Families want a toy for two children to play against each other on the living-room floor: a set of two radio-controlled bumper cars, each with a loose driver and its own remote. A child presses the driver onto the seat and then rams the other car. A hit on either flank throws that car's driver out; a hit on the nose must not. The cars must turn sharply enough to aim at a flank, and both must run at once without disturbing each other.

The toy is used indoors by children who push, pull and sit things where they shouldn't. They change the cells with an adult and a screwdriver, and no loose screw may be left over.

The maker is a toy company with its own toolroom and production lines. It has plastics, metalwork, decorating and assembly departments, and the usual suppliers of electronics, motors, hardware, castings, textiles and packaging.

| Need | Target or limit |
|---|---|
| Volume | 100,000 sets a year |
| Car, length x width over everything | 145 x 120 mm at most |
| Height with driver on board | 125 mm at most |
| Whole set with cells | 600 g at most |
| Car's supply | 4.5 V, from replaceable 1.5 V cells |
| Play on one set of cells | 30 minutes |
| Top speed | 0.8 to 1.1 m/s |
| Push on a flank that throws the driver | 5 N at most |
| Nose hit at top speed | driver stays |
| Driver's flight above the seat | 70 mm at least |
| Push to seat the driver | 10 N at most |
| Blow on a flank in a ram | 90 N |
| Seat and all that stands on it (EN 71-1) | 90 N pull, 110 N push |
| Radio reach | 15 m at least |
| Cell compartments (IEC 62115) | open only with a tool; screw stays captive |

The designer's answer:

## What a hit brings, and what it must do

I budget 171 g for a car, 25 g for a driver and 65 g for a remote, so the set comes to 2 x 261 = 522 g. A car with its driver at 0.92 m/s carries ½ x 0.196 x 0.92² = 83 mJ. If the plastics give about 1.8 mm, that peaks near the brief's 90 N. Lifting the driver 70 mm takes 0.025 x 9.81 x 70 = 17 mJ. The blow could supply that, but a gentle hit must work too. So a spring stores the energy, and the blow only releases it.

## Two motors, one behind the other

One motor with a steered front axle needs an actuator and can't turn the car on the spot, which is how a child aims at a flank. I give each rear wheel its own 130-size motor and put a rounded skid under the nose, 72 mm ahead of the axle.

End to end, two motors with bells and shafts need 2 x 36.5 = 73 mm, and there are 57 mm between the wheels. So one lies ahead of the axle and the other behind it, the second drive being the first turned half round. That leaves 22.7 mm between the cans, in the middle of the car, just where the ejector has to stand.

The wheels are 28 mm across. Two stages of module 0.5, 8:32 and 9:36, give 16:1; a single stage from eight teeth would need a 64 mm wheel. At 10,000 rpm the car does 10,000/16 x π x 0.028/60 = 0.92 m/s. A motor's 1 mN·m becomes 1 x 16 x 0.9² = 13 mN·m at the wheel. The tyre slips at about 0.8 x 1.92 N/2 x 14 mm = 11 mN·m, so the motor can use all the grip there is. The compound gear is nylon and runs between an acetal pinion and an acetal output gear, so no plastic meshes with itself.

## A 12 mm stroke under the seat

A plunger rises through a hollow peg on the seat and pushes the driver off. Its spring is 0.6 mm stainless wire, 8 mm mean diameter, seven coils, about 0.32 N/mm. It is 25 mm long when free, and works from 9.5 to 21.5 mm: 4.9 N down to 1.1 N, or 3.0 N x 12 mm = 36 mJ. With a third lost to friction and the plunger's own mass, the driver rises about 100 mm.

A 6 mm stroke would save height. For the same energy a spring of the same proportions peaks at nearly 10 N, and the latch's 1 N then breaks the limit on the seating push. With 12 mm the child pushes about 6 N.

## One latch for both flanks

A sensor and solenoid would load cells that already feed two motors, so the release is mechanical. The bumpers move toward each other; a latch that slid across the car would be pushed opposite ways by them. Mine slides along the car, and a 35° cam on each bumper's stem draws it forward.

The catches overlap the plunger's lugs by 1.2 mm. With 0.2 mm of gap at the cam, the latch lets go after 0.2 + 1.2/0.7 = 1.9 mm of the bumper's 3.5 mm. The push is 0.7 x (1.3 N spring + 0.7 N friction) + 0.7 N bumper spring = 2.1 N, and about 3 N with friction in cam and guides.

A hit on the bumper's rear end acts some 35 mm from the cam. Guided only over its own 8.8 mm depth, the bumper would bear on its guides with four times the push; at a friction of 0.15, two such contacts hold 1.2 times the push, and it jams. So its stem is guided again at the cam, 35 mm further in, which cuts this to 0.3.

Sliding along the car exposes the latch to nose hits. It weighs about 0.8 g and rests on 0.9 N. Opening it takes 1.1 N x 1.2 mm = 1.3 mJ, which it has only at 1.8 m/s, twice the car's speed, before friction helps.

## Where a child's weight goes

The seat is a thin bowl over thin covers. Its two screws therefore run through columns on the latch cover, through the gear cover, into posts of the chassis. A push of 110 N puts 55 N on 11.4 mm² of column, 4.8 MPa. A pull of 90 N puts 45 N on about 4 mm of full thread: 45/(π x 2.2 x 4) = 1.6 MPa. Pulled by its raised post, the plunger bears on the seat's underside, with 90/8.7 = 10 MPa at the post's tip. Pushed down, it lands on a pedestal of the chassis.

In a ram on the bumper's middle, two chassis stops take it on about 27 mm², 3 MPa. At its end, one stop takes nearly all: 7 MPa in bearing, and 90 x 2.3/(2.9 x 3.5²/6) = 35 MPa in bending where it rises above the bumper's rail. A stop 0.7 mm thinner would bend with 55 MPa, beyond the yield strength of ABS, so I make them 3.6 mm thick at the root. The rear ones then stand 0.9 mm from the tyres.

## A driver who sits, and comes off

The driver's underside has a socket 9 mm deep, with a flared mouth for the 6 x 8.4 mm peg and 0.25 mm of play a side. Its flat roof bears on the plunger's post. Arms and legs turn on pegs trapped between the torso halves and 0.08 mm thicker than their eyes, to hold them as set.

## Shells and small parts

At 200,000 cars a year, injection moulding suits the plastic pieces. A thermoformed body would be light, but couldn't carry the screw bosses and locating edges. Shells are ABS, about 1.5 to 2 mm thick, with draft on the walls and 0.7 mm radii at the main roots. The body needs slides for the lamp window and rear trim, and each bumper one for its ribbed face. The latch is acetal, the plunger glass-filled nylon, the tyres TPE. Contacts are stamped from nickel-plated steel. Axles are steel, knurled to 2.2 mm under gear and hub, then hardened.

## Cells, boards and leads

AA cells would last longer, but ten of them add about 115 g and bring the set to some 635 g. I use AAA: three in each car, two in each remote. The cars take 1.5 V lithium ones, because alkaline cells fall short of the half hour; the box and the instructions say so. Contact springs press with 9 N, which holds an 11.5 g cell up to 80 g of shock. Each door has tabs and an M2 screw, which only its own thread keeps in the door, and which turns in a brass insert.

The receiver drives each motor through a MOSFET bridge and limits it to 0.67 A. Two motors at 0.5 A, lamps and radio draw 1.04 A, just under the 1.1 A resettable fuse. But such a fuse holds only about 0.9 A at 40 °C, so it may trip in play: it needs a higher rating, still within the 2 A of switch and plug. A 2.4 GHz radio needs only a 31 mm quarter-wave wire as aerial, and each car is paired with its own remote. The lamps' LEDs stand on the board and shine through windows, so no lead ties body to chassis. The supply has a two-pole plug and the motors share a four-pole one of another family. Clips hold the rear motor's leads to the floor, under the plunger's lugs.

The remote has four keys on tactile switches: forward and back left, turns right. Each key has 0.4 mm of play under the shell, so none holds its switch down.

## Putting it together

Most of the car goes together from above; contacts, cells, door and the body's screws come from below. Contacts and insert are first, then the meshed drives and the gear cover. Latch and bumpers follow; ramps squeeze their springs as the parts are lowered. After the latch cover come spring and plunger, pressed until it clicks, then switch and receiver. The body takes four screws from below, and the seat closes the ejector with two. Cams, catches and slides are greased, and the release force depends on it.

## Check against the brief

- **Volume:** not shown yet; the main plastic pieces are moulded, which suits it, but cavities, cycle times and the pace of assembly have to be worked out.
- **Length and width:** met, 130 x 105.8 mm over the bumpers' ribs, of 145 x 120 mm.
- **Height:** met, 102 mm seated, 114 mm with the driver on a raised plunger, of 125 mm.
- **Mass:** 520 g budgeted, perhaps 560 g as built with alkaline cells throughout, and some 23 g less with the cars' lithium ones; to be weighed.
- **Supply:** met, three cells in series, 3 x 1.5 = 4.5 V.
- **Play time:** met by calculation, with lithium cells and once the fuse is changed. Full driving takes 0.5 h x 1.04 A = 0.52 Ah. An alkaline AAA cell gives about 0.4 Ah at that current, some 23 minutes; pauses in play help, but can't be counted on. So the cars are specified for 1.5 V lithium AAA cells, which fit the bays and give about 1 Ah, or 1/1.04 = 0.96 h, but cost the family more; play time and top speed are to be tested with them.
- **Speed:** 0.92 m/s at the motor's rated point; to be tested, as light running raises it and tired cells lower it. If the test shows more than 1.1 m/s, the controller must be set to shorter pulses, as it can't sense speed.
- **Turning:** with its wheels driven opposite ways the car turns on the spot; to be tested on carpet, where the skid drags most.
- **Flank push:** about 3 N calculated at the bumper's middle and 4 N at its rear end, where the guides hold more, of 5 N; to be tested, greased, at both ends of each bumper.
- **Nose hit:** 1.8 m/s calculated; to be tested.
- **Flight:** about 100 mm estimated; to be tested.
- **Seating push:** met by calculation, about 6 N of 10 N.
- **Ram, 90 N:** to be tested. It is easy on two stops, but a hit at the bumper's end bends a single one with about 35 MPa, some three quarters of the yield strength of ABS, and the sharp corner at its foot adds to that. It needs a radius there, and the bumper room for it.
- **Pull and push on the seat:** to be tested to EN 71-1. Screws and columns carry it by calculation, if the columns seat squarely; the seat's own 1.5 mm bowl between peg and screws isn't worked out.
- **Radio reach:** to be tested.
- **Both cars at once:** not shown; pairing keeps commands apart, but how the two radios share the band has to be settled in software, then tested.
- **Cell compartments:** missed. Both doors open only with a screwdriver, but the screw isn't surely captive, as its 2 mm thread overlaps the door's 1.7 mm hole by only 0.15 mm a side. It was driven in through that hole and can be turned out again, which leaves a small screw within a child's reach; before release it needs a retainer that doesn't rely on this thread. A ring on the screw's neck, behind the door, could do it. But the neck lets the screw back out only 3.5 mm, and it needs 3 mm of that to leave the insert. So neck, ring and the room for them in the housing have to be worked out together, and so has the order in which screw, ring and door go on.

The model doesn't have that retainer yet. Two more weak spots remain. Moulding scatters by more than the limbs' 0.08 mm grip, which no setting of the moulds evens out: the eyes need a slit or tongue that springs, and have none yet. The controller's current limit and its pause before reversing are software; they need proving on the first boards, and both diagonals of a bridge must never conduct together.

design.py (build123d, millimetres) builds the pieces and their assembly, and ends with product, the parts list, where each made piece names the folder of its shop programs. Its other words: bodies: what moves as one, the first standing still; rolls: how it runs on the floor; show: about six seconds of the product at work; along: threaded on before the wire is fixed; carries: the load of its use; yearly: how many are made in a year; spec: the ratings, loads, sizes and flows of such a product; tools: tool points with their payload. Part 1 of 3:

FILE: design.py
"""A set of two radio-controlled bumper cars, each with an ejecting driver and a remote."""

import math
from functools import cache

from build123d import *


DRAFT = 1
WALL, RIB, COVE = 1.6, 1.2, 0.7  # walls, ribs and the radius in their inside corners
PLAY = 0.15

# Screws: ST2.2 thread-forming (ISO 7049)
SCREW_D, SCREW_HEAD_D, SCREW_HEAD_H = 2.2, 4.2, 1.8
SHORT_SCREW, LONG_SCREW, SEAT_SCREW = 6.5, 9.5, 16
PILOT_D, CLEAR_D, BOSS_D, WELL_D, CORE_D = 1.8, 2.4, 4.6, 4.8, 2.6
# Door screws: M2. The thread is driven once through the door's small hole, in which the neck then turns. It can be turned out again, so the captive screw of IEC 62115 is still missed
DOOR_SCREW_D, DOOR_SCREW_L, DOOR_SCREW_PITCH, DOOR_SCREW_NECK, KEEPER_D = 2, 8, 0.4, (1.5, 4.8), 1.7
INSERT_D, INSERT_L = 3, 3

# Car: x across, nose toward -y, floor at z = 0. Outlines run from the nose round the left flank to the tail.
FLOOR_Z, SEAM_Z, BEAD_Z, COCKPIT_Z = 4, 14, 16, 30
BAND = [(0, -68), (16, -66.5), (30.5, -60.5), (41.5, -49.5), (47.7, -35), (49.8, -19), (50, -2),
        (49.5, 15), (47.7, 31), (41.5, 45), (30, 55.5), (15.5, 60.7), (0, 62)]
CABIN = [  # foot of the wall, shoulder, edge of the cockpit, how full the shoulder is, radius of the edge
    ((0, -57.5, 26), (0, -55, 54), (0, -16, 57.5), 0.7, 2),
    ((13, -56, 26), (12.5, -53.5, 53), (8, -15.8, 57), 0.7, 2),
    ((25, -51, 26), (24, -49, 51.5), (16, -15, 55.5), 0.7, 2),
    ((34, -42, 25.5), (32, -40.5, 50.5), (22.5, -13, 52.5), 0.7, 2),
    ((38.5, -29, 25), (35, -27, 49), (26.5, -9, 48.5), 0.7, 2.2),
    ((40, -15, 24.5), (36.5, -12, 45), (28.3, -2.5, 44.5), 0.75, 2.5),
    ((40.3, -1, 24), (37.5, 1, 42.5), (28.8, 6, 42), 0.8, 2.8),
    ((40, 13, 24), (38, 15, 42), (28.7, 16, 42), 0.85, 3),
    ((38.5, 26, 24), (36, 29, 45.5), (26.6, 25.8, 45.5), 0.9, 3),
    ((34, 38.5, 24), (31, 40.5, 52), (21.8, 33.5, 51.5), 0.95, 3),
    ((25, 48, 24), (22.8, 48.5, 58), (15.3, 39, 57), 1, 3),
    ((13, 53.5, 24), (12, 52.8, 61.5), (8, 42.2, 60.3), 1, 3),
    ((0, 55, 24), (0, 54.2, 62.5), (0, 43.3, 61.3), 1, 3),
]
WELL_LEAN = 0.4  # the cockpit's well is so much narrower at its floor
GRILLE = [(0, 38.8), (12, 38.3), (22, 37.2), (27.5, 36), (30, 32), (26.5, 28.2), (20, 27.3), (10, 27.2), (0, 27.2)]  # x, z
LAMP_X, LAMP_Z, LAMP_W, LAMP_H, BEZEL_W = 11, 31.5, 12.5, 6.6, 1.4
LAMP_CORNERS = (0.8, 3.2)  # lower and upper
LIGHT_WINDOW = (8, 4)
TRIM = [(0, 35), (16, 34.5), (30, 33), (43, 30.5), (43, 25.2), (24, 25.2), (15, 29), (0, 29)]  # x, z
TRIM_END = [(33, 23), (41, 35.5)]  # y, z of its slanted ends
TRIM_BEZEL = [(29.5, 20), (30, 28), (37, 34), (47, 35.8), (60, 37), (60, 20)]  # y, z
TRIM_PROUD, TRIM_FROM = 1.7, 22
TRIM_PEG_X, TRIM_PEG_Z, TRIM_PEG_D = 10, 32, 2
PADS = [((39, -52), 49, 22), ((39, 47.5), 130, 20)]  # middle on the band, heading, length
PAD_PROUD, PAD_DEEP, VENT, VENT_Z = 0.8, 5.4, (8, 3), 20
BODY_SCREWS = [(s * x, y) for x, y in ((38.5, -37), (33.5, 41)) for s in (1, -1)]
FLOOR_T, SKIRT_IN, SKIRT_T, SKIRT_ROUND, LIP_H = 1.5, 0.8, 2, 5.8, 1.4  # walls and lip
DECK_Z = FLOOR_Z + FLOOR_T
SKID_Y, SKID_D = -59, 6.4

# Seat: a round bowl. Its rim's heights, and the radii at which its slope heads for the floor, run in even steps from the front to the back.
SEAT_R, SEAT_Y, SEAT_Z, SEAT_FLAT_R = 28, 14.5, 33, 7.5
SEAT_RIM_Z = [38.5, 38.5, 38.5, 39, 40, 43, 48.5, 53.5, 55]
SEAT_KNEE_R = [15, 15, 15, 15, 15, 16, 18, 19.5, 20]
SEAT_T, SEAT_RIM, SEAT_LEAN = 1.5, 4.6, 0.3
HEM_Z = COCKPIT_Z + 0.4  # the seat stands on its screws, clear of the body
PEG_W, PEG_L, PEG_H, PEG_Y = 6, 8.4, 8.5, 12
PEG_LEAD = 0.7
SEAT_SCREW_X, SEAT_POCKET, SEAT_POCKET_X, SEAT_POCKET_DEEP = 13, (10.5, 7.5), 15.5, 1.6
SEAT_CORE_Z = SEAT_Z - SEAT_POCKET_DEEP - SEAT_SCREW - 1 - FLOOR_T  # the posts under the seat are cored so high

# Drive, drawn for the left wheel; the right one is the same, turned half round the ejector
AXLE_Y, AXLE_D, WHEEL_D, WHEEL_X, WHEEL_W, RIM_D = 13, 2, 28, 28.6, 6, 22
RIM_FLANGE, TREADS, TYRE_STRETCH = 1, 32, 0.5
AXLE_Z = WHEEL_D / 2
MODULE, SHIFT, GEAR_PLAY = 0.5, 0.45, 0.05
PINION_TEETH, BIG_TEETH, SMALL_TEETH, OUTPUT_TEETH = 8, 32, 9, 36
IDLER_Y = AXLE_Y + MODULE * (SMALL_TEETH + OUTPUT_TEETH) / 2 + GEAR_PLAY
MOTOR_Y = IDLER_Y + MODULE * (PINION_TEETH + BIG_TEETH) / 2 + GEAR_PLAY
PRESS_BORE, RUN_BORE = 1.98, 2.2
CASE_X, CASE_Y, CASE_T = (15.5, 27.9), (1.7, 39), 2.2
GEAR_X, GEAR_L, GEAR_W, SMALL_W, PINION_W, GEAR_HUB_D = 17.9, 7.6, 3, 3.9, 3.5, 4.4
PIN_L, AXLE_L = 10, 20
OUTPUT_ROOM, BIG_ROOM = 9.8, 8.8
MOTOR_D, MOTOR_FLATS, MOTOR_L, MOTOR_SHAFT = 20, 15, 25, 9.5  # 130-size motor
MOTOR_NOSE, MOTOR_BELL, MOTOR_TAG, SHAFT_FLAT = (6, 1.6), (10, 2), 8.2, 0.7
COVER_Z, COVER_T, COVER_RIB, COLLAR_H = AXLE_Z + MOTOR_FLATS / 2, 1.5, 6.3, 3.3
COVER = [(12, -22), (12, -13.5), (28, -13.5), (28, 41.5), (23.5, 46.5), (-12, 46.5), (-12, 32), (-28, 32), (-28, -16), (-24, -20.5), (-12, -20.5), (-12, -22)]
LID = [(11.5, -17.7), (11.5, -13.5), (27, -13.5), (27, 23), (-7, 23), (-17, 31.5), (-27, 31.5), (-27, -13.5), (-11.5, -13.5), (-11.5, -17.7)]
COVER_SCREW, SHARED_SCREW = (21, 42.5), (21.5, -1.7)

# Bumpers
BUMPER_X, BUMPER_Y, BUMPER_L, BUMPER_Z, BUMPER_T = (43.5, 52.3), 6, 37, (11, 19.5), 2
NOTCH_Z, SHUT_OFF = BUMPER_Z[1] + 0.35, 3.5  # the lean of edges where a mould's halves shut on each other
BUMPER_RIBS, BUMPER_RIB_PITCH, BUMPER_RIB_H = 6, 5.6, 0.6
BUMPER_TRAVEL, EAR, STOP_T = 3.5, 1.6, 3.5  # it sinks below the band, which so takes a fall
RISER_X, STEM_W, STEM_ROOT, STEM_TIP, STEM_GUIDE_X = 32.5, 6, 10, 7.5, 16
CAM_ANGLE, CAM_RISE, CAM_GAP = 35, 3.2, 0.2
CAM_SLOPE, STEM_Y = math.tan(math.radians(CAM_ANGLE)), BUMPER_Y - BUMPER_L / 2
BUMPER_SPRING_X, BUMPER_SPRING_Z, TROUGH_L, BUMPER_RAMP = 38.5, 15.2, 6, 1.4

# Ejector, on the axle line under the seat. Heights are those of the released plunger; latched, only its tip stands out of the seat's peg
STROKE, OVERTRAVEL, POST_TOP, POST_W = 12, 1, 55, 3.4
CUP_D, CUP_BORE, CUP_H, LUG_X, LUG_W, LUG_Z = 11.4, 9.2, 10, 10, 3, (23.5, 30)
CUP_TOP = SEAT_Z - SEAT_T
PEDESTAL_Z = CUP_TOP - CUP_H - STROKE - OVERTRAVEL
SLIDE_Z, SLIDE_T = COVER_Z + COVER_T + 0.05, 3
LID_Z, LID_T, TUBE_D = SLIDE_Z + SLIDE_T + 0.25, 1.4, 14.4
CATCH, CATCH_PLAY, LATCH_TRAVEL, FORK_X, FORK_Y, NECK_X = 1.2, 0.05, 2.5, (7.5, 10), (1, 3), 1.4
LATCH_FRONT, LATCH_SPRING_Y, FINGER_T, LATCH_PEG, LATCH_RAMP = -15.5, -9, 2.4, (2.2, 5), (3.2, 5.5)
SPRINGS = {  # wire, outside diameter, active coils, free length, fitted length
    "ejector": (0.6, 8.6, 7, 25, CUP_H - SEAT_T + OVERTRAVEL),
    "bumper": (0.35, 4, 12, 13, BUMPER_X[1] - BUMPER_T - BUMPER_SPRING_X),
    "latch": (0.3, 3, 12, 12, LATCH_SPRING_Y - LATCH_FRONT + LATCH_TRAVEL),
    "contact": (0.6, 5.5, 3, 7, 4.5),  # 9 N keep a cell on its contact up to 80 g
}

# Cell bays for IEC LR03 (AAA) cells, which lie along x
CELL_D, CELL_L, CELL_PITCH = 10.3, 44.3, 11
CONTACT_T, CONTACT_W, CONTACT_H, CONTACT_TAG = 0.4, 9, 9, (3, 3.6)
DIMPLE_D, DIMPLE_H, SLOT_LIP = 2.8, 0.5, 0.95  # the shortest plus pip (0.8) reaches a dimple; a cell put in backwards stops on the lips
CONTACT_X = (CELL_L + SPRINGS["contact"][4] + DIMPLE_H) / 2
BAY_X, BAY_DEEP, BAY_T, DOOR_T, DOOR_LEDGE = 26.9, 12.4, 1.4, 1.5, 0.7
CELL_Z, CONTACT_Z = BAY_DEEP - 0.25 - CELL_D / 2, BAY_DEEP - CONTACT_H - 0.1
TAB_W, TAB_REACH, LUG_D, LUG_SINK, LUG_OUT = 8, 2.2, 7.2, 2, 4.8
DOOR_SWING, IRON_ROOM = 20, (2, 3.2)  # no plastic stands so near a solder tag, along the cell and across it
INSERT_Z = LUG_SINK + 0.2 + DOOR_SCREW_NECK[1]
NAIL_AT, NAIL_NOTCH, NAIL_LIP = 15.5, (6.5, 8.5, 3), 2  # the notch beside the remote's door: its place, reach, width and depth
CAR_BAY_Y = -37.5

# Electrics in the car
BOARD_T, LEAD_D = 1.2, 0.9
RECEIVER, RECEIVER_AT = (54, 24), (0, -35.5, 24)
RECEIVER_HOLES, RECEIVER_CORNER, RECEIVER_AERIAL = [(-20.5, -8.5), (20.5, -8.5)], 4, (6.3, -8.8)
# Socket's size, height with its plug, pitch. The cells have a two-pole JST PH, and both motors share a four-pole JST ZH: neither plug enters the other's socket.
CONNECTORS = {"PH": ((5.9, 4.5, 6), 8, 2), "ZH": ((7.5, 3.5, 4.5), 5.6, 1.5)}
SUPPLY_SOCKET, MOTOR_SOCKET = ((-18, 8), 180), ((24.2, 4.5), 90)  # place on the board, turn
LAMP_PINS_Y, LED_BEND = -9.8, 1.8  # the lamps' LEDs stand on the board, bent forward, so that no lead ties the body to the chassis
CLIPS, CLIP_GAP, CLIP_H = [((-8.4, 20), 0), ((5, 3.8), 90), ((16, -8), 0)], 0.8, 3  # they pinch the rear motor's leads to the floor; place, turn
SWITCH, SWITCH_TRAVEL, LEVER_W = (11.6, 5.8, 5), 3, 2.8
SWITCH_AT, SWITCH_EARS, CAR_LEVER = (-32.5, -25.5, 11.7), 17, 9
SWITCH_PLATE, SWITCH_PINS, LED_PITCH, LED_LEADS = 0.5, 3, 2.54, 4

# Remote: face up, key pairs on the x axis, grips toward -y. Outlines run from between the grips round the right side.
REMOTE = [(0, -33), (11, -33.7), (21, -36.8), (31, -39.8), (41, -36.5), (45.3, -26.5), (44.3, -15), (42, -2), (38.5, 9.5), (30, 16.5), (19, 17.5), (9, 17.5), (0, 17.5)]
FACE = [(0, -27.2), (8, -27.1), (15, -26.7), (21, -25), (26.5, -20.5), (31.5, -16), (36, -10.5), (38.3, -1), (35.3, 8.5), (28, 14), (18, 14.7), (9, 14.7), (0, 14.7)]
GRIP_Z = [25.6, 25.4, 24.3, 22.3, 21.3, 22.3, 24, 25.3, 25.8, 25.8, 25.8, 25.8, 25.8]
REMOTE_SEAM, REMOTE_H, REMOTE_ROUND, REMOTE_T, REMOTE_SIDE = 14, 26, 7.5, 1.5, 2
PAD_X, KEY_D, KEY_GAP, KEY_TOP, KEY_RING_D, KEY_RING_H = 24, 23.6, 2.2, 29, 27.6, 0.6
KEY_T, KEY_FLANGE, KEY_TRAVEL, KEY_STEM = 1.3, 0.8, 0.3, 6.2
KEY_PLAY = 0.4  # under the shell, so that no key holds its switch down
SLIDER_Y, SLIDER, SLIDER_TOP, LED_Y = -12, (10.4, 5.4), 28.3, 4.5
DOT_Y, DOT_PITCH, DOT_ROW, DOT_D, DOT_ROWS = -19.8, 2.5, 1.55, 1, (10, 11, 10, 9)
DASH_AT, DASH, DASH_ANGLE = (30, -20.3), (9.5, 1.2), 42
REMOTE_BAY_Y = -11.5
REMOTE_SCREWS = [(s * x, y) for x, y in ((19.5, 14), (34, -26)) for s in (1, -1)]
TRANSMITTER, TRANSMITTER_AT, TRANSMITTER_CORNER = (70, 28), (0, -3, 16.6), 7
TRANSMITTER_HOLES, TRANSMITTER_SOCKET, TRANSMITTER_AERIAL = [(-13.5, -9), (13.5, -9)], (11, 9), (-0.7, -3.3)
TACT, TACT_BUTTON, REMOTE_LEVER = (6, 6, 3.5), (3.5, 1.5), 4  # 6 x 6 x 5 tactile switch

# Driver: upright, facing -y, with the underside of the torso at z = 0
FIGURE_T = 1.5
TORSO_R, TORSO_Z, TORSO_HALF_H = 15.5, 16, 17.5
HELMET_R, HELMET_Z, NECK_Z = 20.5, 47.5, 29.5
NECK_D, COLLAR_D = 13, 16
VISOR = [(0, 2.6), (9, 2.6), (15.2, 2.3), (16.8, -0.7), (15, -6.8), (9, -10.8), (0, -11.8)]  # x, height above the helmet's middle
VISOR_BEAD = (1.2, 0.4)  # width, height
WINDOW_APEX = 12  # both windows flare from a point so far behind the middle
GOGGLES = [(0, 15), (7, 14.6), (12.5, 13), (15, 9.8), (13, 6.8), (7, 6.8), (3, 9), (0, 10)]
EAR_D, EAR_CAP_D, EAR_X, GROOVE_X = 17, 13, 21.8, 9.5
BADGE_Z, BADGE_D, BADGE_RING_D = 20, 8, 13
SHOULDER_X, SHOULDER_Z = 15.8, 25.5
ARM_BEND_R, ARM_BEND, ARM_DROOP = 10, 72, 12  # an arm leaves the shoulder drooping, and curves down so far to the hand's middle
ARM_D, HAND_D = (4.6, 4.7, 5.3, 6.4, 7.6, 8.5), 8.8  # at even steps along the curve
SHOULDER_FACES = (9, 14)
HIP_X, HIP_Z, HIP_D, LEG_T, LEG_L, FOOT_H = 9, 10.5, 5.6, 3.6, 23, 7
FOOT = [(0, -11), (3.3, -10), (4.9, -6), (5.3, 0), (3.9, 3.2), (0, 4.2)]
PIVOT_D, SHOULDER_D, LEG_SWING = 3, 4, 90
PIVOT_GRIP = 0.08  # by so much the limbs' pegs are thicker than their eyes
SOCKET_DEEP = POST_TOP - STROKE - OVERTRAVEL - SEAT_Z
SOCKET_PLAY, SOCKET_LEAD, HIP_WALL_Z = 0.25, 1.2, (7.6, 14.5)
SOCKET_CHEEK = (3, 4.7)  # the side walls' stock from the middle; the socket trims their inner faces
TORSO_SCREW_Z, TORSO_PIN, HELMET_PIN, PIN_D = 21.3, (6.2, 15), (11, 33), 1.5


def at(outline, z):
    """An outline lifted to one height, or to a height for each of its points."""
    return [Vector(p[0], p[1], h) for p, h in zip(map(tuple, outline), each(z, outline))]


def inset(half, by, down=0):
    """Half an outline moved inward by so much, and down by a wall's thickness measured square to its slope."""
    row = [Vector(-half[1].X, half[1].Y, half[1].Z), *half, Vector(-half[-2].X, half[-2].Y, half[-2].Z)]
    moved = []
    for before, point, after in zip(row, row[1:], row[2:]):
        way = after - before
        run = math.hypot(way.X, way.Y)
        moved.append(point + Vector(-way.Y * by, way.X * by, -down * way.length) / run)
    return moved


def each(value, half):
    """One value for every point of half an outline."""
    return value if isinstance(value, (list, tuple)) else [value] * len(half)


def toward(half, other, by):
    """Each point of half an outline moved so far toward its fellow on another."""
    return [p + (q - p).normalized() * step for p, q, step in zip(half, other, each(by, half))]


def half_circle(radius, y, z):
    """Half a round outline about (0, y), from its front to its back, with a point for each height."""
    turns = [math.pi * k / (len(z) - 1) for k in range(len(z))]
    return [Vector(r * math.sin(turn), y - r * math.cos(turn), h) for r, turn, h in zip(each(radius, z), turns, z)]


def spans(half):
    """The closed spline through half an outline and its mirror image, as the four poles of each span."""
    points = [*half, *(Vector(-p.X, p.Y, p.Z) for p in half[-2:0:-1])]
    n = len(points)
    handles = [sum(((points[(i + k) % n] - points[(i - k) % n]) * w for k, w in ((1, 0.268), (2, -0.072), (3, 0.014))), Vector()) for i in range(n)]
    return [(points[i - 1], points[i - 1] + handles[i - 1], points[i] - handles[i], points[i]) for i in range(n)]


def ring(half):
    return Wire([Edge.make_bezier(*poles) for poles in spans(half)])


def skin(first, *steps):
    """A solid lofted through rings. A step is the next ring, reached straight, or (corner, ring, fullness), reached in a curve."""
    faces, last = [Face(ring(first))], first
    for step in steps:
        between = []
        if isinstance(step, tuple):
            corner, step, full = step
            between = [[p + (k - p) * f for p, k, f in zip(end, corner, each(full, corner))] for end in (last, step)]
        if all(abs(p.Z - last[0].Z) < 1e-9 for p in (*last, *step)):
            outer, inner = sorted((ring(last), ring(step)), key=lambda w: -w.length)
            faces.append(Face(outer, [inner]))
        else:
            faces += [Face.make_bezier_surface([list(row) for row in net]) for net in zip(*map(spans, (last, *between, step)))]
        last = step
    return Solid(Shell([*faces, Face(ring(last))])).fix()


@cache
def body_form(wall=0.0):
    """Band, cabin and cockpit well as one solid; with a wall, the room that lies so far under that surface."""
    foot, shoulder, edge = FOOT_RING, SHOULDER_RING, EDGE_RING
    band, well = at(BAND, BEAD_Z), inset(at(edge, COCKPIT_Z), WELL_LEAN)
    crest = inset(at(BAND, [p.Z - 0.5 for p in foot]), 1.2)
    if wall:
        foot, shoulder, edge, well = inset(foot, wall, wall), inset(shoulder, wall, wall), inset(edge, -wall, wall), inset(well, -wall, wall)
        skirt = [inset(at(BAND, SEAM_Z - 1), wall - 0.1), inset(band, wall + 0.2), (inset(crest, wall, wall), foot, 0.55)]
    else:
        skirt = [at(BAND, SEAM_Z), (inset(band, 0.1), inset(at(BAND, BEAD_Z + 0.1), 0.6), 0.8), (crest, toward(foot, crest, 1), 0.55), (foot, toward(foot, shoulder, 1), 0.55)]
    rim, cove = [r - wall for r in RIM_R], COVE + wall
    return skin(*skirt, (shoulder, toward(edge, shoulder, rim), FULLNESS), (edge, toward(edge, well, rim), 0.55),
                toward(well, edge, cove), (well, inset(well, cove), 0.55))


@cache
def wall_form(proud):
    """The cabin's wall alone, moved outward by so much: what the lamps and the rear trim follow."""
    foot, shoulder, edge = FOOT_RING, SHOULDER_RING, EDGE_RING
    foot, shoulder, edge = inset(foot, -proud, -proud), inset(shoulder, -proud, -proud), inset(edge, proud, -proud)
    return skin(inset(at(foot, BEAD_Z + 2), -0.5), foot, (shoulder, edge, FULLNESS), inset(at(edge, 68), 2))


@cache
def chassis_form(wall=0.0):
    """The chassis' dish; with a wall, the room in it."""
    side, low = SKIRT_IN + wall * SKIRT_T / FLOOR_T, at(BAND, FLOOR_Z + wall)
    flank = (inset(low, side + 0.4), inset(at(BAND, SEAM_Z), side), 0.62)
    if wall:
        return skin(inset(low, SKIRT_ROUND + wall / 2), flank, inset(at(BAND, SEAM_Z + 2 * LIP_H), side - 0.1))
    return skin(inset(low, SKIRT_ROUND), flank, inset(at(BAND, SEAM_Z), WALL + PLAY), inset(at(BAND, SEAM_Z + LIP_H), WALL + 2 * PLAY))


@cache
def seat_form(wall=0.0):
    """The seat's skirt, rim and bowl; with a wall, the room under them."""
    rim, low, round_r = half_circle(SEAT_R - SEAT_LEAN, SEAT_Y, SEAT_RIM_Z), each(SEAT_Z - wall, SEAT_RIM_Z), SEAT_RIM / 2 - wall
    hem = half_circle(SEAT_R - wall, SEAT_Y, each(HEM_Z - bool(wall), low))
    outer, crest, inner = (inset(rim, by, wall) for by in (wall, SEAT_RIM / 2, SEAT_RIM - 0.6 * wall))
    knee, floor = half_circle([r + 0.6 * wall for r in SEAT_KNEE_R], SEAT_Y, low), half_circle(SEAT_FLAT_R, AXLE_Y, low)
    return skin(hem, toward(outer, hem, round_r), (outer, crest, 0.55), (inner, toward(inner, knee, round_r), 0.55), (knee, floor, 0.6))


@cache
def remote_form(side, wall=0.0):
    """The remote's front (side 1) or back (side -1) with its half of the lip joint; with a wall, the room in it."""
    flank = wall * REMOTE_SIDE / REMOTE_T
    level = lambda rise, by: inset(at(REMOTE, REMOTE_SEAM + rise), by)
    if side > 0:
        start = [level(-1, flank / 2 - 0.07), level(LIP_H, flank / 2 - 0.03), level(LIP_H, flank)] if wall else [level(0, 0)]
        return skin(*start, (inset(at(REMOTE, [z - wall for z in GRIP_Z]), 0.6 + flank), inset(at(FACE, REMOTE_H - wall), wall / 4), 0.68))
    end = [level(2 * LIP_H, flank - 0.06)] if wall else [level(0, REMOTE_SIDE / 2 + 0.03), level(LIP_H - 0.2, REMOTE_SIDE / 2 + 0.07)]
    return skin(inset(at(REMOTE, wall), REMOTE_ROUND), (inset(at(REMOTE, wall), 0.6 + flank), level(0, flank), 0.58), *end)


def drafted(sketch, amount, mode=Mode.ADD, draft=DRAFT):
    """Extrudes a sketch along its normal, or against it, narrowing by the draft."""
    solids = []
    for face in sketch.faces():
        plane = Plane(face.center(), z_dir=face.normal_at())
        prism = Solid.extrude_taper(plane.to_local_coords(face), (0, 0, abs(amount)), draft)
        solids.append((prism if prism.center().Z * amount > 0 else prism.mirror(Plane.XY)).moved(plane.location))
    return add(solids, mode=mode)


def ribs(spans, root, tip, mode=Mode.ADD, draft=0.6, plane=Plane.XY):
    """Ribs or pockets (x0, x1, y0, y1) that narrow from the root to the tip."""
    with BuildSketch(plane.offset(root)) as plan:
        for x0, x1, y0, y1 in spans:
            with Locations(((x0 + x1) / 2, (y0 + y1) / 2)):
                Rectangle(abs(x1 - x0), abs(y1 - y0))
    return drafted(plan.sketch, tip - root, mode, draft)


def bosses(points, d, root, tip, mode=Mode.ADD, draft=0.6, plane=Plane.XY):
    """Bosses or cored holes, d across at the root, that narrow to the tip."""
    with BuildSketch(plane.offset(root)) as plan:
        with Locations(*points):
            Circle(d / 2)
    return drafted(plan.sketch, tip - root, mode, draft) if draft else extrude(plan.sketch, tip - root, mode=mode)


def coved(feature, places, *size, root, tip):
    """Ribs or bosses that stand on a floor, with a radius round their roots."""
    sunk = root - math.copysign(0.3, tip - root)
    for place in places:
        with BuildPart(mode=Mode.PRIVATE) as foot:
            feature([place], *size, sunk, tip)
            bounds, edge = foot.part.bounding_box(), COVE + 0.1
            ribs([(bounds.min.X - edge, bounds.max.X + edge, bounds.min.Y - edge, bounds.max.Y + edge)], sunk, root)
            fillet(foot.faces().filter_by(Plane.XY).sort_by(Axis.Z)[1].inner_wires().edges(), COVE)
        add(foot.part)


def pockets(spans, mouth, floor, plane=Plane.XY):
    """Pockets with a radius in their inside corners."""
    with BuildPart(mode=Mode.PRIVATE) as room:
        ribs(spans, mouth, floor, plane=plane)
        rim = plane.origin.Z + mouth
        fillet(room.edges() - room.edges().filter_by_position(Axis.Z, rim - 0.01, rim + 0.01), COVE)
    add(room.part, mode=Mode.SUBTRACT)


def pilots(points, mouth, floor, plane=Plane.XY):
    """Blind holes for the screws, each with a lead-in."""
    bosses(points, PILOT_D, mouth, floor, Mode.SUBTRACT, plane=plane)
    bosses(points, PILOT_D + 0.6, mouth, mouth + math.copysign(0.5, floor - mouth), Mode.SUBTRACT, 35, plane)


def wells(points, mouth, seat, top, plane=Plane.XY):
    """Counterbores for the screws' heads, and the holes for their shanks."""
    bosses(points, WELL_D, mouth, seat, Mode.SUBTRACT, 0.6, plane)
    bosses(points, CLEAR_D, seat, top, Mode.SUBTRACT, 0, plane)


def rounds(y, d, x0, x1, mode=Mode.SUBTRACT):
    """A cylinder along x at axle height in the left drive, and its fellow in the right one."""
    with BuildSketch(*(Plane(turn * Plane.YZ.offset(x0).location) for turn in DRIVES)) as section:
        with Locations((y, AXLE_Z)):
            Circle(d / 2)
    for face in section.sketch.faces():
        extrude(face, x1 - x0, mode=mode)


def both_drives(*places):
    """Points (x, y) or spans (x0, x1, y0, y1) of the left drive, and their fellows in the right one."""
    return [*places, *(tuple(-v for v in p[:len(p) // 2]) + tuple(2 * AXLE_Y - v for v in p[len(p) // 2:]) for p in places)]


def both_sides(*places):
    """Points (x, y) or spans (x0, x1, y0, y1), and their mirror images."""
    return [*places, *(tuple(-v for v in p[:len(p) // 2]) + tuple(p[len(p) // 2:]) for p in places)]


def window(half, y, grow=0.0, smooth=True):
    """A symmetric outline (x, z) on the upright plane at y."""
    points = inset(at(half, 0), -grow) if half[0][1] < half[-1][1] else inset(at(half[::-1], 0), -grow)
    points = [*points, *(Vector(-p.X, p.Y) for p in points[-2:0:-1])]
    with BuildSketch(Plane.XZ.offset(-y)) as outline:
        with BuildLine():
            Spline(*points, periodic=True) if smooth else Polyline(*points, close=True)
        make_face()
    return outline.sketch


def along_y(sketch, amount, mode=Mode.ADD):
    return extrude(sketch, abs(amount), dir=(0, math.copysign(1, amount), 0), mode=mode)


*rings, FULLNESS, RIM_R = zip(*CABIN)
FOOT_RING, SHOULDER_RING, EDGE_RING = ([Vector(p) for p in column] for column in rings)
DRIVES = [Location(), Location((0, 2 * AXLE_Y, 0), (0, 0, 180))]


def lamp_outline(y, grow=0.0, sides=(1, -1)):
    with BuildSketch(Plane.XZ.offset(-y)) as outline:
        with Locations(*((s * LAMP_X, LAMP_Z) for s in sides)):
            Rectangle(LAMP_W + 2 * grow, LAMP_H + 2 * grow)
        for row, radius in zip((0, -1), LAMP_CORNERS):
            fillet(outline.vertices().group_by(Axis.Y)[row], radius + grow)
    return outline.sketch


def before_trim(shift=0.0, mode=Mode.SUBTRACT):
    """All that lies ahead of the rear trim's slanted ends."""
    (y0, z0), (y1, z1) = TRIM_END
    with BuildSketch(Plane.YZ) as wedge:
        Polygon((0, z0 - 10), (y0 + shift, z0 - 10), (y0 + shift, z0), (y1 + shift, z1), (y1 + shift, z1 + 10), (0, z1 + 10), align=None)
    extrude(wedge.sketch, 60, both=True, mode=mode)


def bumper_notches(mode=Mode.SUBTRACT):
    """The gaps in the band where the bumpers stand out."""
    ribs(both_sides((BUMPER_X[0] - 0.4, 56, *(BUMPER_Y + s * (BUMPER_L / 2 + 0.7) for s in (-1, 1)))), SEAM_Z - 1, NOTCH_Z, mode, SHUT_OFF)


def make_body():
    top = [p.Z + PAD_PROUD for p in FOOT_RING]
    band_pad = skin(inset(at(BAND, SEAM_Z), -PAD_PROUD), (inset(at(BAND, top), -0.1), at(FOOT_RING, top), 0.66), inset(at(FOOT_RING, COCKPIT_Z), 1))
    with BuildPart() as pads:
        for (x, y), heading, length in PADS:
            with BuildSketch(Plane.XY.offset(SEAM_Z)) as plan:
                with Locations(Location((x, y), heading)):
                    RectangleRounded(length, 2 * PAD_DEEP, 3)
            drafted(plan.sketch, COCKPIT_Z - SEAM_Z, draft=3)
        add(band_pad, mode=Mode.INTERSECT)
        with BuildSketch(Plane.XY.offset(VENT_Z)) as vent:
            with Locations(Location(*PADS[0][:2])), Locations((0, 0.5)):
                RectangleRounded(*VENT, 0.6)
        extrude(vent.sketch, COCKPIT_Z, mode=Mode.SUBTRACT)
        mirror(about=Plane.YZ)
    with BuildPart() as bezel:
        with BuildSketch(Plane.YZ):
            Polygon(*TRIM_BEZEL, align=None)
        extrude(amount=60, both=True)
        add(wall_form(TRIM_PROUD), mode=Mode.INTERSECT)
        extrude(Face(ring(inset(at(EDGE_RING, BEAD_Z), -3))), COCKPIT_Z, dir=(0, 0, 1), mode=Mode.SUBTRACT)
    with BuildPart() as trim_pocket:
        along_y(window(TRIM, TRIM_FROM, PLAY, smooth=False), 40)
        add(wall_form(0.3), mode=Mode.SUBTRACT)
        before_trim(-PLAY)
    with BuildPart() as room:
        add(body_form(WALL))
        bosses(BODY_SCREWS, BOSS_D + 0.4, COCKPIT_Z, SEAM_Z - 2, Mode.SUBTRACT)
    with BuildPart() as body:
        add(body_form())
        add(pads.part)
        add(bezel.part)
        add(room.part, mode=Mode.SUBTRACT)
        add(trim_pocket.part, mode=Mode.SUBTRACT)
        bosses(both_sides((TRIM_PEG_X, TRIM_PEG_Z)), TRIM_PEG_D + 0.1, -60, -47, Mode.SUBTRACT, 0, Plane.XZ)
        along_y(window(GRILLE, -66), 30, Mode.SUBTRACT)
        # Opening under the seat
        bosses([(0, SEAT_Y)], 2 * (SEAT_R - 2 * SEAT_T), COCKPIT_Z - 3, COCKPIT_Z + 1, Mode.SUBTRACT)
        bumper_notches()
        ribs(both_sides((WHEEL_X - 0.4, WHEEL_X + 3, AXLE_Y - 7, AXLE_Y + 7)), WHEEL_D - 1, WHEEL_D + 1, Mode.SUBTRACT)  # room over the tyres
        pilots(BODY_SCREWS, SEAM_Z, SEAM_Z + SHORT_SCREW + 1.5)
    return body.part


def make_surround():
    with BuildPart() as flange:
        along_y(window(GRILLE, -66, 1.5), 30)
        ribs([(-22, 22, -70, -30)], GRILLE[-1][1] + 4, 45, Mode.INTERSECT)
        add(wall_form(-WALL - 0.1), mode=Mode.INTERSECT)
    with BuildPart() as bezels:
        along_y(lamp_outline(-66, BEZEL_W), 22)
        along_y(window(GRILLE, -66, -PLAY), 30, Mode.INTERSECT)
        add(wall_form(0.1), mode=Mode.INTERSECT)
    with BuildPart() as seats:
        along_y(lamp_outline(-66, 0.08), 22)
        add(wall_form(-1.3), mode=Mode.SUBTRACT)
    with BuildPart() as surround:
        along_y(window(GRILLE, -66, -PLAY), 30)
        add(wall_form(-0.9), mode=Mode.INTERSECT)
        add([flange.part, bezels.part])
        add(wall_form(-WALL - 1.2), mode=Mode.SUBTRACT)
        add(seats.part, mode=Mode.SUBTRACT)
        with BuildSketch(Plane.XZ.offset(66)) as windows:  # the LEDs shine through these
            with Locations(*both_sides((LAMP_X, LAMP_Z))):
                SlotOverall(*LIGHT_WINDOW)
        along_y(windows.sketch, 22, Mode.SUBTRACT)
    return surround.part


def lamp(side):
    with BuildPart() as lens:
        along_y(lamp_outline(-66, sides=(side,)), 22)
        add(wall_form(0.2), mode=Mode.INTERSECT)
        add(wall_form(-1.25), mode=Mode.SUBTRACT)
    return lens.part


def make_left_lamp():
    return lamp(1)


def make_right_lamp():
    return lamp(-1)


def make_trim():
    with BuildPart() as pegs:
        bosses(both_sides((TRIM_PEG_X, TRIM_PEG_Z)), TRIM_PEG_D + 0.15, -60, -51, draft=1, plane=Plane.XZ)
        add(wall_form(1), mode=Mode.INTERSECT)
    with BuildPart() as trim:
        loft([window(TRIM, y, grow, smooth=False) for y, grow in ((TRIM_FROM, 0.15), (TRIM_FROM + 40, -0.3))], ruled=True)
        add(wall_form(TRIM_PROUD + 0.3), mode=Mode.INTERSECT)
        add(wall_form(0.36), mode=Mode.SUBTRACT)
        before_trim()
        add(pegs.part)
    return trim.part


def seat_pockets(grow):
    """The two pockets in the bowl, in which the seat's screws lie."""
    return both_sides(tuple(c + s * (size / 2 + grow) for c, size in zip((SEAT_POCKET_X, AXLE_Y), SEAT_POCKET) for s in (-1, 1)))


def make_seat():
    peg = lambda shrink: [(shrink - PEG_W / 2, PEG_W / 2 - shrink, PEG_Y - PEG_L / 2 + shrink, PEG_Y + PEG_L / 2 - shrink)]
    screws, seat_z = both_sides((SEAT_SCREW_X, AXLE_Y)), SEAT_Z - SEAT_POCKET_DEEP
    with BuildPart() as pocket_walls:
        ribs(seat_pockets(RIB), SEAT_Z + PEG_H, seat_z - RIB)
        add(seat_form(SEAT_T / 2), mode=Mode.INTERSECT)
    with BuildPart() as seat:
        add(seat_form())
        add(seat_form(SEAT_T), mode=Mode.SUBTRACT)
        add(pocket_walls.part)
        ribs(seat_pockets(0), SEAT_Z + PEG_H, seat_z, Mode.SUBTRACT, 1)
        bosses(screws, CLEAR_D, seat_z, COCKPIT_Z, Mode.SUBTRACT, 0)
        with BuildPart(mode=Mode.PRIVATE) as block:
            ribs(peg(0), SEAT_Z, SEAT_Z + PEG_H)
            chamfer(block.edges().group_by(Axis.Z)[-1], PEG_LEAD)
        add(block.part)
        ribs(peg(1.1), CUP_TOP, SEAT_Z + PEG_H - RIB, Mode.SUBTRACT)
        post = POST_W / 2 + 0.1
        ribs([(-post, post, AXLE_Y - post, AXLE_Y + post)], SEAT_Z + PEG_H - RIB, SEAT_Z + PEG_H + 1, Mode.SUBTRACT)
    return seat.part


def bumper(side):
    (x0, x1), (z0, z1) = BUMPER_X, BUMPER_Z
    y0, y1 = BUMPER_Y - BUMPER_L / 2, BUMPER_Y + BUMPER_L / 2
    with BuildPart() as stem:
        with BuildSketch(Plane.XZ):
            Polygon((x0 + 1, z1), (RISER_X + SLIDE_T, z1), (RISER_X + SLIDE_T - 0.5, SLIDE_Z + SLIDE_T), (0, SLIDE_Z + SLIDE_T), (0, SLIDE_Z), (RISER_X, SLIDE_Z),
                    (RISER_X + 0.5, z1 - SLIDE_T), (x0 + 1, z1 - SLIDE_T), align=None)
        extrude(amount=20, both=True)
        with BuildSketch(Plane.XY.offset(z1 - SLIDE_T)) as plan:
            Polygon((x1, y0 + 0.2), (x1, y0 + STEM_ROOT), (RISER_X - 1, y0 + STEM_ROOT), (RISER_X - 7, y0 + STEM_W), (STEM_TIP, y0 + STEM_W),
                    (STEM_TIP, y0 + 0.2 + CAM_RISE), (STEM_TIP + CAM_RISE / CAM_SLOPE, y0 + 0.2), align=None)
        drafted(plan.sketch, SLIDE_Z + SLIDE_T, Mode.INTERSECT, 0.6)
    with BuildPart() as bar:
        ribs([(x0, x1, y0, y1)], z0, z1)
        fillet(bar.faces().sort_by(Axis.X)[-1].edges().sort_by(Axis.Z)[1:], 1.2)
        ribs([(x0 - 1, x1 - BUMPER_T, y0 + BUMPER_T, y1 - BUMPER_T)], z0, z1 - BUMPER_T, Mode.SUBTRACT)
        ribs([(x0, x0 + EAR, y0 - EAR, y0 + 1), (x0, x0 + EAR, y1 - 1, y1 + EAR)], z0, z1 - SLIDE_T)  # stop ears
        gap = SPRINGS["bumper"][1] / 2 + 0.2
        pocket = BUMPER_SPRING_X + TROUGH_L + BUMPER_TRAVEL + 0.4
        ribs([(pocket, x1 - 1, BUMPER_Y + s * gap, BUMPER_Y + s * (gap + RIB)) for s in (1, -1)], z1 - 1, z0 + 2.5)  # spring pocket
        with BuildSketch(Plane.XZ.offset(-BUMPER_Y)) as ramp:  # it meets the free spring and squeezes it as the bumper is lowered
            Polygon((x1 - BUMPER_T + BUMPER_RAMP, z0), (x1 - BUMPER_T - 0.2, BUMPER_SPRING_Z - gap + 0.3), (x1 - BUMPER_T - 0.2, z0), align=None)
        extrude(ramp.sketch, gap + RIB + 0.4, both=True, mode=Mode.SUBTRACT)
        with BuildSketch(Plane.YZ.offset(x1 - 0.3)) as grips:
            with Locations((BUMPER_Y, (z0 + z1) / 2 - 0.4)), GridLocations(BUMPER_RIB_PITCH, 0, BUMPER_RIBS, 1):
                Ellipse(3, 1.4, rotation=45)
        extrude(grips.sketch, 0.3 + BUMPER_RIB_H)
        add(stem.part)
        if side < 0:
            mirror(about=Plane.YZ, mode=Mode.REPLACE)
    return bar.part


def make_left_bumper():
    return bumper(1)


def make_right_bumper():
    return bumper(-1)


def bay_half(cells):
    return cells * CELL_PITCH / 2 + 0.1


def contact_places(cells):
    """Each contact of a bay: its end (-1 or 1), its middle across the bay, the cells that it spans, and where its spring sits."""
    rows = [((cells - 1) / 2 - k) * CELL_PITCH for k in range(cells)]
    bridges = [((-1) ** k, (rows[k] + rows[k + 1]) / 2, 2, rows[k]) for k in range(cells - 1)]
    return [(-1, rows[0], 1, None), *bridges, ((-1) ** (cells - 1), rows[-1], 1, rows[-1])]


def door_plan(cells, lengthwise):
    """A door's half length from tabs to screw, its half width, and its tabs' places."""
    a, b = (BAY_X - DOOR_LEDGE, bay_half(cells) + DOOR_LEDGE)[::1 if lengthwise else -1]
    return a, b, (-0.6 * b, 0.6 * b)


def door_plane(floor, y, lengthwise):
    return Plane((0, y, floor), x_dir=(1, 0, 0) if lengthwise else (0, 1, 0), z_dir=(0, 0, 1))


def tag_windows(cells):
    """The openings in a bay's roof round the solder tags."""
    along, aside = IRON_ROOM
    return [(end * (CONTACT_X - along), end * (BAY_X + 0.2), middle - aside, middle + aside) for end, middle, span, _ in contact_places(cells) if span == 1]


def cell_bay(floor, y, cells, lengthwise):
    """The bay under a housing: walls, contact slots, the door's recess, its tab windows and the boss for its screw's insert."""
    bay, door = door_plane(floor, y, True), door_plane(floor, y, lengthwise)
    half, (a, b, tabs) = bay_half(cells), door_plan(cells, lengthwise)
    screw, room = [(a + LUG_OUT, 0)], CONTACT_X - SLOT_LIP
    ribs([(-BAY_X, BAY_X, -half - BAY_T, half + BAY_T)], 1, BAY_DEEP + BAY_T, plane=bay)
    ribs([(-a - 1.9, a + 1.9, -b - 1.9, b + 1.9)], 1, DOOR_T + RIB, plane=door)
    bosses(screw, LUG_D + 0.4 + 2 * RIB, 1, DOOR_T + LUG_SINK + RIB, plane=door)
    ribs([(a, a + LUG_OUT, -LUG_D / 2, LUG_D / 2)], 1, DOOR_T + LUG_SINK + RIB - 0.2, plane=door)
    bosses(screw, 2 * INSERT_D, DOOR_T + LUG_SINK, INSERT_Z + INSERT_L, plane=door)
    ribs([(-a, a, -b, b)], -0.5, DOOR_T, Mode.SUBTRACT, plane=door)
    ribs([(a - 1, a + LUG_OUT, -LUG_D / 2 - 0.1, LUG_D / 2 + 0.1)], -0.5, DOOR_T, Mode.SUBTRACT, plane=door)
    bosses(screw, LUG_D + 0.4, -0.5, DOOR_T + LUG_SINK, Mode.SUBTRACT, plane=door)
    bosses(screw, CLEAR_D, DOOR_T + LUG_SINK, INSERT_Z, Mode.SUBTRACT, 0, door)
    bosses(screw, CLEAR_D + 0.8, DOOR_T + LUG_SINK, DOOR_T + LUG_SINK + 0.55, Mode.SUBTRACT, 35, door)
    bosses(screw, INSERT_D, INSERT_Z, INSERT_Z + INSERT_L, Mode.SUBTRACT, 0, door)
    pockets([(-room, room, -half, half)], 0.5, BAY_DEEP, bay)
    ribs([(-room + 6, room - 6, -half + 0.1 + k * CELL_PITCH - 0.8, -half + 0.1 + k * CELL_PITCH + 0.8) for k in range(1, cells)], BAY_DEEP, BAY_DEEP - 2.8, plane=bay)
    slots = [(end, middle, (CONTACT_W + (span - 1) * CELL_PITCH) / 2, span) for end, middle, span, _ in contact_places(cells)]
    ribs([(end * (CONTACT_X - 0.14), end * (CONTACT_X + CONTACT_T + 0.14), m - w - 0.2, m + w + 0.2) for end, m, w, _ in slots], 0.5, BAY_DEEP, Mode.SUBTRACT, plane=bay)
    ribs([(end * (room - 1), end * (CONTACT_X + 0.2), m - w + 0.8, m + w - 0.8) for end, m, w, _ in slots], 0.5, BAY_DEEP, Mode.SUBTRACT, plane=bay)
    ribs(tag_windows(cells), BAY_DEEP + BAY_T + 0.1, BAY_DEEP - 0.3, Mode.SUBTRACT, plane=bay)
    ribs([(-a - 0.9, -a + 2.4, t - TAB_W / 2 - 0.2, t + TAB_W / 2 + 0.2) for t in tabs], -0.5, 2 * DOOR_T, Mode.SUBTRACT, plane=door)
    ribs([(-a - TAB_REACH - 0.5, -a - 0.7, t - TAB_W / 2 - 0.25, t + TAB_W / 2 + 0.25) for t in tabs], 2 * DOOR_T - 0.1, DOOR_T, Mode.SUBTRACT, plane=door)


def door(cells, lengthwise):
    a, b, tabs = door_plan(cells, lengthwise)
    screw = [(a + LUG_OUT, 0)]
    with BuildPart() as plate:
        with BuildSketch():
            RectangleRounded(2 * (a - 0.2), 2 * (b - PLAY), 0.8)
            with Locations((a + LUG_OUT / 2 - 0.5, 0)):
                Rectangle(LUG_OUT + 1, LUG_D - 0.3)
            if not lengthwise:
                with Locations((a, NAIL_AT)):  # a lip in the notch, to lift the door by
                    RectangleRounded(2 * NAIL_LIP, NAIL_NOTCH[1] - 1, 0.8)
        extrude(amount=DOOR_T)
        bosses(screw, LUG_D, 0, DOOR_T + LUG_SINK)
        bosses(screw, WELL_D, 0, LUG_SINK + 0.2, Mode.SUBTRACT)
        bosses(screw, KEEPER_D, LUG_SINK, DOOR_T + LUG_SINK, Mode.SUBTRACT, 0)
        with BuildSketch(Plane.XZ) as hook:
            Polygon((-a + 1.7, 1), (-a + 1.7, DOOR_T + 1.1), (-a - TAB_REACH + 0.3, DOOR_T + 1.1), (-a - TAB_REACH, DOOR_T + 0.8),
                    (-a - TAB_REACH, DOOR_T + 0.05), (-a + 0.2, DOOR_T + 0.05), (-a + 0.2, 1), align=None)
        for t in tabs:
            extrude(hook.sketch.moved(Location((0, t, 0))), TAB_W / 2, both=True)
        ribs([(a - 5 - k * 2.4, a - 3.8 - k * 2.4, -6, 6) for k in range(3)], -0.1, 0.35, Mode.SUBTRACT, 10)  # thumb grip
    return plate.part


def make_car_door():
    return door(3, True)


def make_remote_door():
    return door(2, False)


def contact_outline(cells):
    """A contact's corners (x, y, radius): two barbs bite into its slot, and a single one has a solder tag."""
    w, tag, h = (CONTACT_W + (cells - 1) * CELL_PITCH) / 2, CONTACT_TAG[0] / 2, CONTACT_H
    side = [(w, 0, 0.5), (w, 2.4, 0.2), (w + 0.22, 2.8, 0.2), (w, 4.4, 0.2), (w, h, 0.8)] + [(tag, h, 0.25), (tag, h + CONTACT_TAG[1], 0.8)] * (cells == 1)
    return [*side, *((-x, y, r) for x, y, r in side[::-1])]


def dimples(cells):
    """One on each cell's axis: it meets the plus pip, or centres the spring."""
    return [((k - (cells - 1) / 2) * CELL_PITCH, CELL_Z - CONTACT_Z) for k in range(cells)]


TAG_HOLE_D, TAG_HOLE_Y = 0.9, CONTACT_H + CONTACT_TAG[1] - 1.5


def contact(cells):
    corners = contact_outline(cells)
    with BuildPart() as plate:
        with BuildSketch() as flat:
            Polygon(*(c[:2] for c in corners), align=None)
            for x, y, r in corners:
                fillet(flat.vertices().sort_by_distance((x, y, 0))[0], r)
            if cells == 1:
                with Locations((0, TAG_HOLE_Y)):
                    Circle(TAG_HOLE_D / 2, mode=Mode.SUBTRACT)
        extrude(amount=CONTACT_T)
        for face, mode in ((0, Mode.ADD), (CONTACT_T, Mode.SUBTRACT)):
            with Locations(*((x, y, face) for x, y in dimples(cells))):
                Cone(DIMPLE_D / 2, DIMPLE_D / 2 + DIMPLE_H, DIMPLE_H, align=(Align.CENTER, Align.CENTER, Align.MAX), mode=mode)
    return plate.part


def make_end_contact():
    return contact(1)


def make_bridge_contact():
    return contact(2)


def case_walls(floor):
    """Both gear cases from their floor to the split, where the half seats of axles, pins and motors lie."""
    (x0, x1), (y0, y1) = CASE_X, CASE_Y
    back = x0 - MOTOR_L
    coved(ribs, both_drives((x0, x1, y0, y1), (back - 1.5, back - 0.15, MOTOR_Y - 6.6, MOTOR_Y + 6.6)), root=floor, tip=AXLE_Z)
    pockets(both_drives((x0 + CASE_T - 0.1, x1 - CASE_T + 0.1, y0 + 1.3, y1 - 1.3)), AXLE_Z, floor)
    rounds(AXLE_Y, RUN_BORE, x0 - 0.1, x1 + 1)
    rounds(IDLER_Y, AXLE_D + 0.02, (x0 + x1 - PIN_L) / 2 - 0.1, (x0 + x1 + PIN_L) / 2 + 0.1)
    rounds(MOTOR_Y, MOTOR_NOSE[0] + 0.04, x0 - 1, x0 + CASE_T + 0.5)
    rounds(MOTOR_Y, MOTOR_BELL[0] + 0.04, back - 3, back)

def make_chassis():
    (x0, x1), (y0, y1) = BUMPER_X, (BUMPER_Y - BUMPER_L / 2, BUMPER_Y + BUMPER_L / 2)
    rail, spring_r = BUMPER_Z[0] - 0.08, SPRINGS["bumper"][1] / 2
    cover_screws, seat_screws = both_drives(COVER_SCREW, SHARED_SCREW), both_sides((SEAT_SCREW_X, AXLE_Y))
    switch_screws = [(SWITCH_AT[0], SWITCH_AT[1] + s * SWITCH_EARS / 2) for s in (1, -1)]
    board_screws = [(RECEIVER_AT[0] + x, RECEIVER_AT[1] + y) for x, y in RECEIVER_HOLES]
    with BuildPart() as room:
        add(chassis_form(FLOOR_T))
        bosses(BODY_SCREWS, WELL_D + 2 * RIB + 0.2, FLOOR_Z, SEAM_Z, Mode.SUBTRACT)
        # Rails and outer stops of the bumpers
        ribs(both_sides(*((x0 - BUMPER_TRAVEL - 1, x1, end - s * 0.4, end + s * 1.2) for end, s in ((y0, 1), (y1, -1)))), FLOOR_Z, rail, Mode.SUBTRACT)
        ribs(both_sides(*((x0 + EAR - 0.08, x1, end - s * 0.2, end - s * (EAR + 0.2)) for end, s in ((y0, 1), (y1, -1)))), FLOOR_Z, SEAM_Z + 1, Mode.SUBTRACT)
        ribs(both_sides((x0, x1, BUMPER_Y - 0.85, BUMPER_Y + 0.85)), FLOOR_Z, rail, Mode.SUBTRACT)  # ties the spring's bed to the skirt
    with BuildPart() as pads:  # the front corner pads run on down the skirt
        (x, y), heading, length = PADS[0]
        with BuildSketch(Plane.XY.offset(SEAM_Z)) as plan:
            with Locations(Location((x, y), heading)):
                Rectangle(length, 2 * PAD_DEEP)
        drafted(plan.sketch, FLOOR_Z - SEAM_Z, draft=8)
        low = at(BAND, FLOOR_Z + FLOOR_T)
        add(skin(inset(low, SKIRT_ROUND), (inset(low, SKIRT_IN - PAD_PROUD + 0.4), inset(at(BAND, SEAM_Z), SKIRT_IN - PAD_PROUD), 0.62)), mode=Mode.INTERSECT)
        mirror(about=Plane.YZ)
    with BuildPart() as chassis:
        add(chassis_form())
        add(pads.part)
        add(room.part, mode=Mode.SUBTRACT)
        wells(BODY_SCREWS, FLOOR_Z - 0.5, SEAM_Z - BAY_T, SEAM_Z + 1)
        ribs(both_sides((x0 + 0.5, x1 + 3, y0 - 0.25, y1 + 0.25)), SEAM_Z + 3, rail, Mode.SUBTRACT)  # the cheeks of this notch are a bumper's outer guide
        ribs(both_sides(*((x0 - BUMPER_TRAVEL - STOP_T, x0 - BUMPER_TRAVEL + 0.08, end - s * EAR, end + s * 1.4) for end, s in ((y0, 1), (y1, -1)))), DECK_Z - 0.3, SEAM_Z + 1.5)
        # Troughs, in which the bumper springs lie at their free length until the bumpers come
        ribs(both_sides((BUMPER_SPRING_X - 1.4, BUMPER_SPRING_X + 0.1, BUMPER_Y - 3.5, BUMPER_Y + 3.5)), DECK_Z - 0.3, BUMPER_SPRING_Z + spring_r + 0.5)
        cheeks = [(BUMPER_SPRING_X - 0.5, BUMPER_SPRING_X + TROUGH_L, BUMPER_Y + s * (spring_r + 0.1), BUMPER_Y + s * 3.45) for s in (1, -1)]
        ribs(both_sides(*cheeks), DECK_Z - 0.3, BUMPER_SPRING_Z + spring_r)
        ribs(both_sides((BUMPER_SPRING_X - 0.5, x1 - BUMPER_T - BUMPER_TRAVEL - 0.6, BUMPER_Y - 0.8, BUMPER_Y + 0.8)), DECK_Z - 0.3, BUMPER_SPRING_Z - spring_r - 0.02)
        # Skid
        with BuildSketch(Plane.XZ.offset(-SKID_Y)) as dome:
            with BuildLine():
                RadiusArc((SKID_D / 2, SKID_D / 2), (0, 0), SKID_D / 2)
                Polyline((0, 0), (0, DECK_Z - 0.2), (SKID_D / 2 + 0.1, DECK_Z - 0.2), (SKID_D / 2, SKID_D / 2))
            make_face()
        revolve(dome.sketch, Axis((0, SKID_Y, 0), (0, 0, 1)))
        bosses([(0, SKID_Y)], SKID_D - 2.8, DECK_Z + 1, 2, Mode.SUBTRACT, 3)
        cell_bay(FLOOR_Z, CAR_BAY_Y, 3, True)
        # Pedestal of the plunger's guide tube and of the ejector spring, with its spigot
        coved(bosses, [(0, AXLE_Y)], TUBE_D, root=DECK_Z, tip=PEDESTAL_Z)
        bosses([(0, AXLE_Y)], SPRINGS["ejector"][1] - 1.7, PEDESTAL_Z, PEDESTAL_Z + 3, draft=4)
        bosses([(0, AXLE_Y)], TUBE_D - 2 * FLOOR_T, FLOOR_Z - 0.5, PEDESTAL_Z - FLOOR_T, Mode.SUBTRACT, 2)
        bosses([(0, AXLE_Y)], 4, PEDESTAL_Z - FLOOR_T - 0.1, PEDESTAL_Z + 1.6, Mode.SUBTRACT, 4)
        # Drives
        with BuildPart(mode=Mode.PRIVATE) as bulges:
            rounds(AXLE_Y, 2 * (OUTPUT_ROOM + RIB), GEAR_X - RIB, GEAR_X + GEAR_W + 0.9 + RIB, Mode.ADD)
            split(bisect_by=Plane.XY.offset(FLOOR_Z + 0.3), keep=Keep.BOTTOM)
        add(bulges.part)
        # The seat's screws pass both covers into these posts, which so take a push on the seat or a pull on the plunger
        coved(bosses, seat_screws, BOSS_D + 0.3, root=DECK_Z, tip=COVER_Z)
        ribs(both_sides((SEAT_SCREW_X, CASE_X[0] + 1, AXLE_Y - 2, AXLE_Y + 2)), DECK_Z - 0.3, AXLE_Z)
        case_walls(DECK_Z)
        pilots(seat_screws, COVER_Z, SEAT_CORE_Z + FLOOR_T)
        bosses(seat_screws, CORE_D, FLOOR_Z - 0.5, SEAT_CORE_Z, Mode.SUBTRACT)
        rounds(AXLE_Y, 2 * OUTPUT_ROOM, GEAR_X, GEAR_X + GEAR_W + 0.9)
        rounds(IDLER_Y, 2 * BIG_ROOM, GEAR_X + SMALL_W - 0.4, GEAR_X + GEAR_L - 0.1)
        ribs(both_drives(*((x, x + RIB, MOTOR_Y - 5, MOTOR_Y + 5) for x in (CASE_X[0] - 5, CASE_X[0] - MOTOR_L + 4))), DECK_Z - 0.3, AXLE_Z - MOTOR_FLATS / 2)
        ribs(both_sides((WHEEL_X - 0.6, WHEEL_X + RIM_FLANGE + WHEEL_W + 0.8, AXLE_Y - 12.2, AXLE_Y + 12.2)), DECK_Z + 0.5, FLOOR_Z - 1, Mode.SUBTRACT)
        with BuildPart(mode=Mode.PRIVATE) as clip:
            ribs(both_sides((CLIP_GAP / 2, CLIP_GAP / 2 + 1.5, -RIB / 2, RIB / 2)), DECK_Z - 0.3, DECK_Z + CLIP_H)
            chamfer(clip.edges().group_by(Axis.Z)[-1].filter_by(Axis.Y).filter_by_position(Axis.X, -CLIP_GAP, CLIP_GAP), 0.5)
        add([clip.part.moved(Location(place, turn)) for place, turn in CLIPS])
        coved(bosses, cover_screws, BOSS_D + 0.3, root=DECK_Z, tip=COVER_Z)
        x, y = cover_screws[2]
        ribs([(x - RIB, x + RIB, CAR_BAY_Y + bay_half(3) + 0.5, y)], DECK_Z - 0.3, FLOOR_Z + BAY_DEEP + 1)  # ties the nearest boss to the bay
        pilots(cover_screws, COVER_Z, COVER_Z - LONG_SCREW + FLOOR_T)
        bosses(cover_screws, CORE_D, FLOOR_Z - 0.5, COVER_Z - LONG_SCREW, Mode.SUBTRACT)  # cored from below
        bosses(switch_screws, BOSS_D, DECK_Z - 0.3, SWITCH_AT[2])
        pilots(switch_screws, SWITCH_AT[2], FLOOR_Z + 1)
        lever_slot = tuple(c + s * (size / 2 + 0.3) for c, size in zip(SWITCH_AT, (LEVER_W, LEVER_W + SWITCH_TRAVEL)) for s in (-1, 1))
        ribs([lever_slot], DECK_Z + 0.5, FLOOR_Z - 1, Mode.SUBTRACT)
        bosses(board_screws, BOSS_D, FLOOR_Z + BAY_DEEP + 1, RECEIVER_AT[2])
        pilots(board_screws, RECEIVER_AT[2], RECEIVER_AT[2] - SHORT_SCREW + 0.4)
    return chassis.part
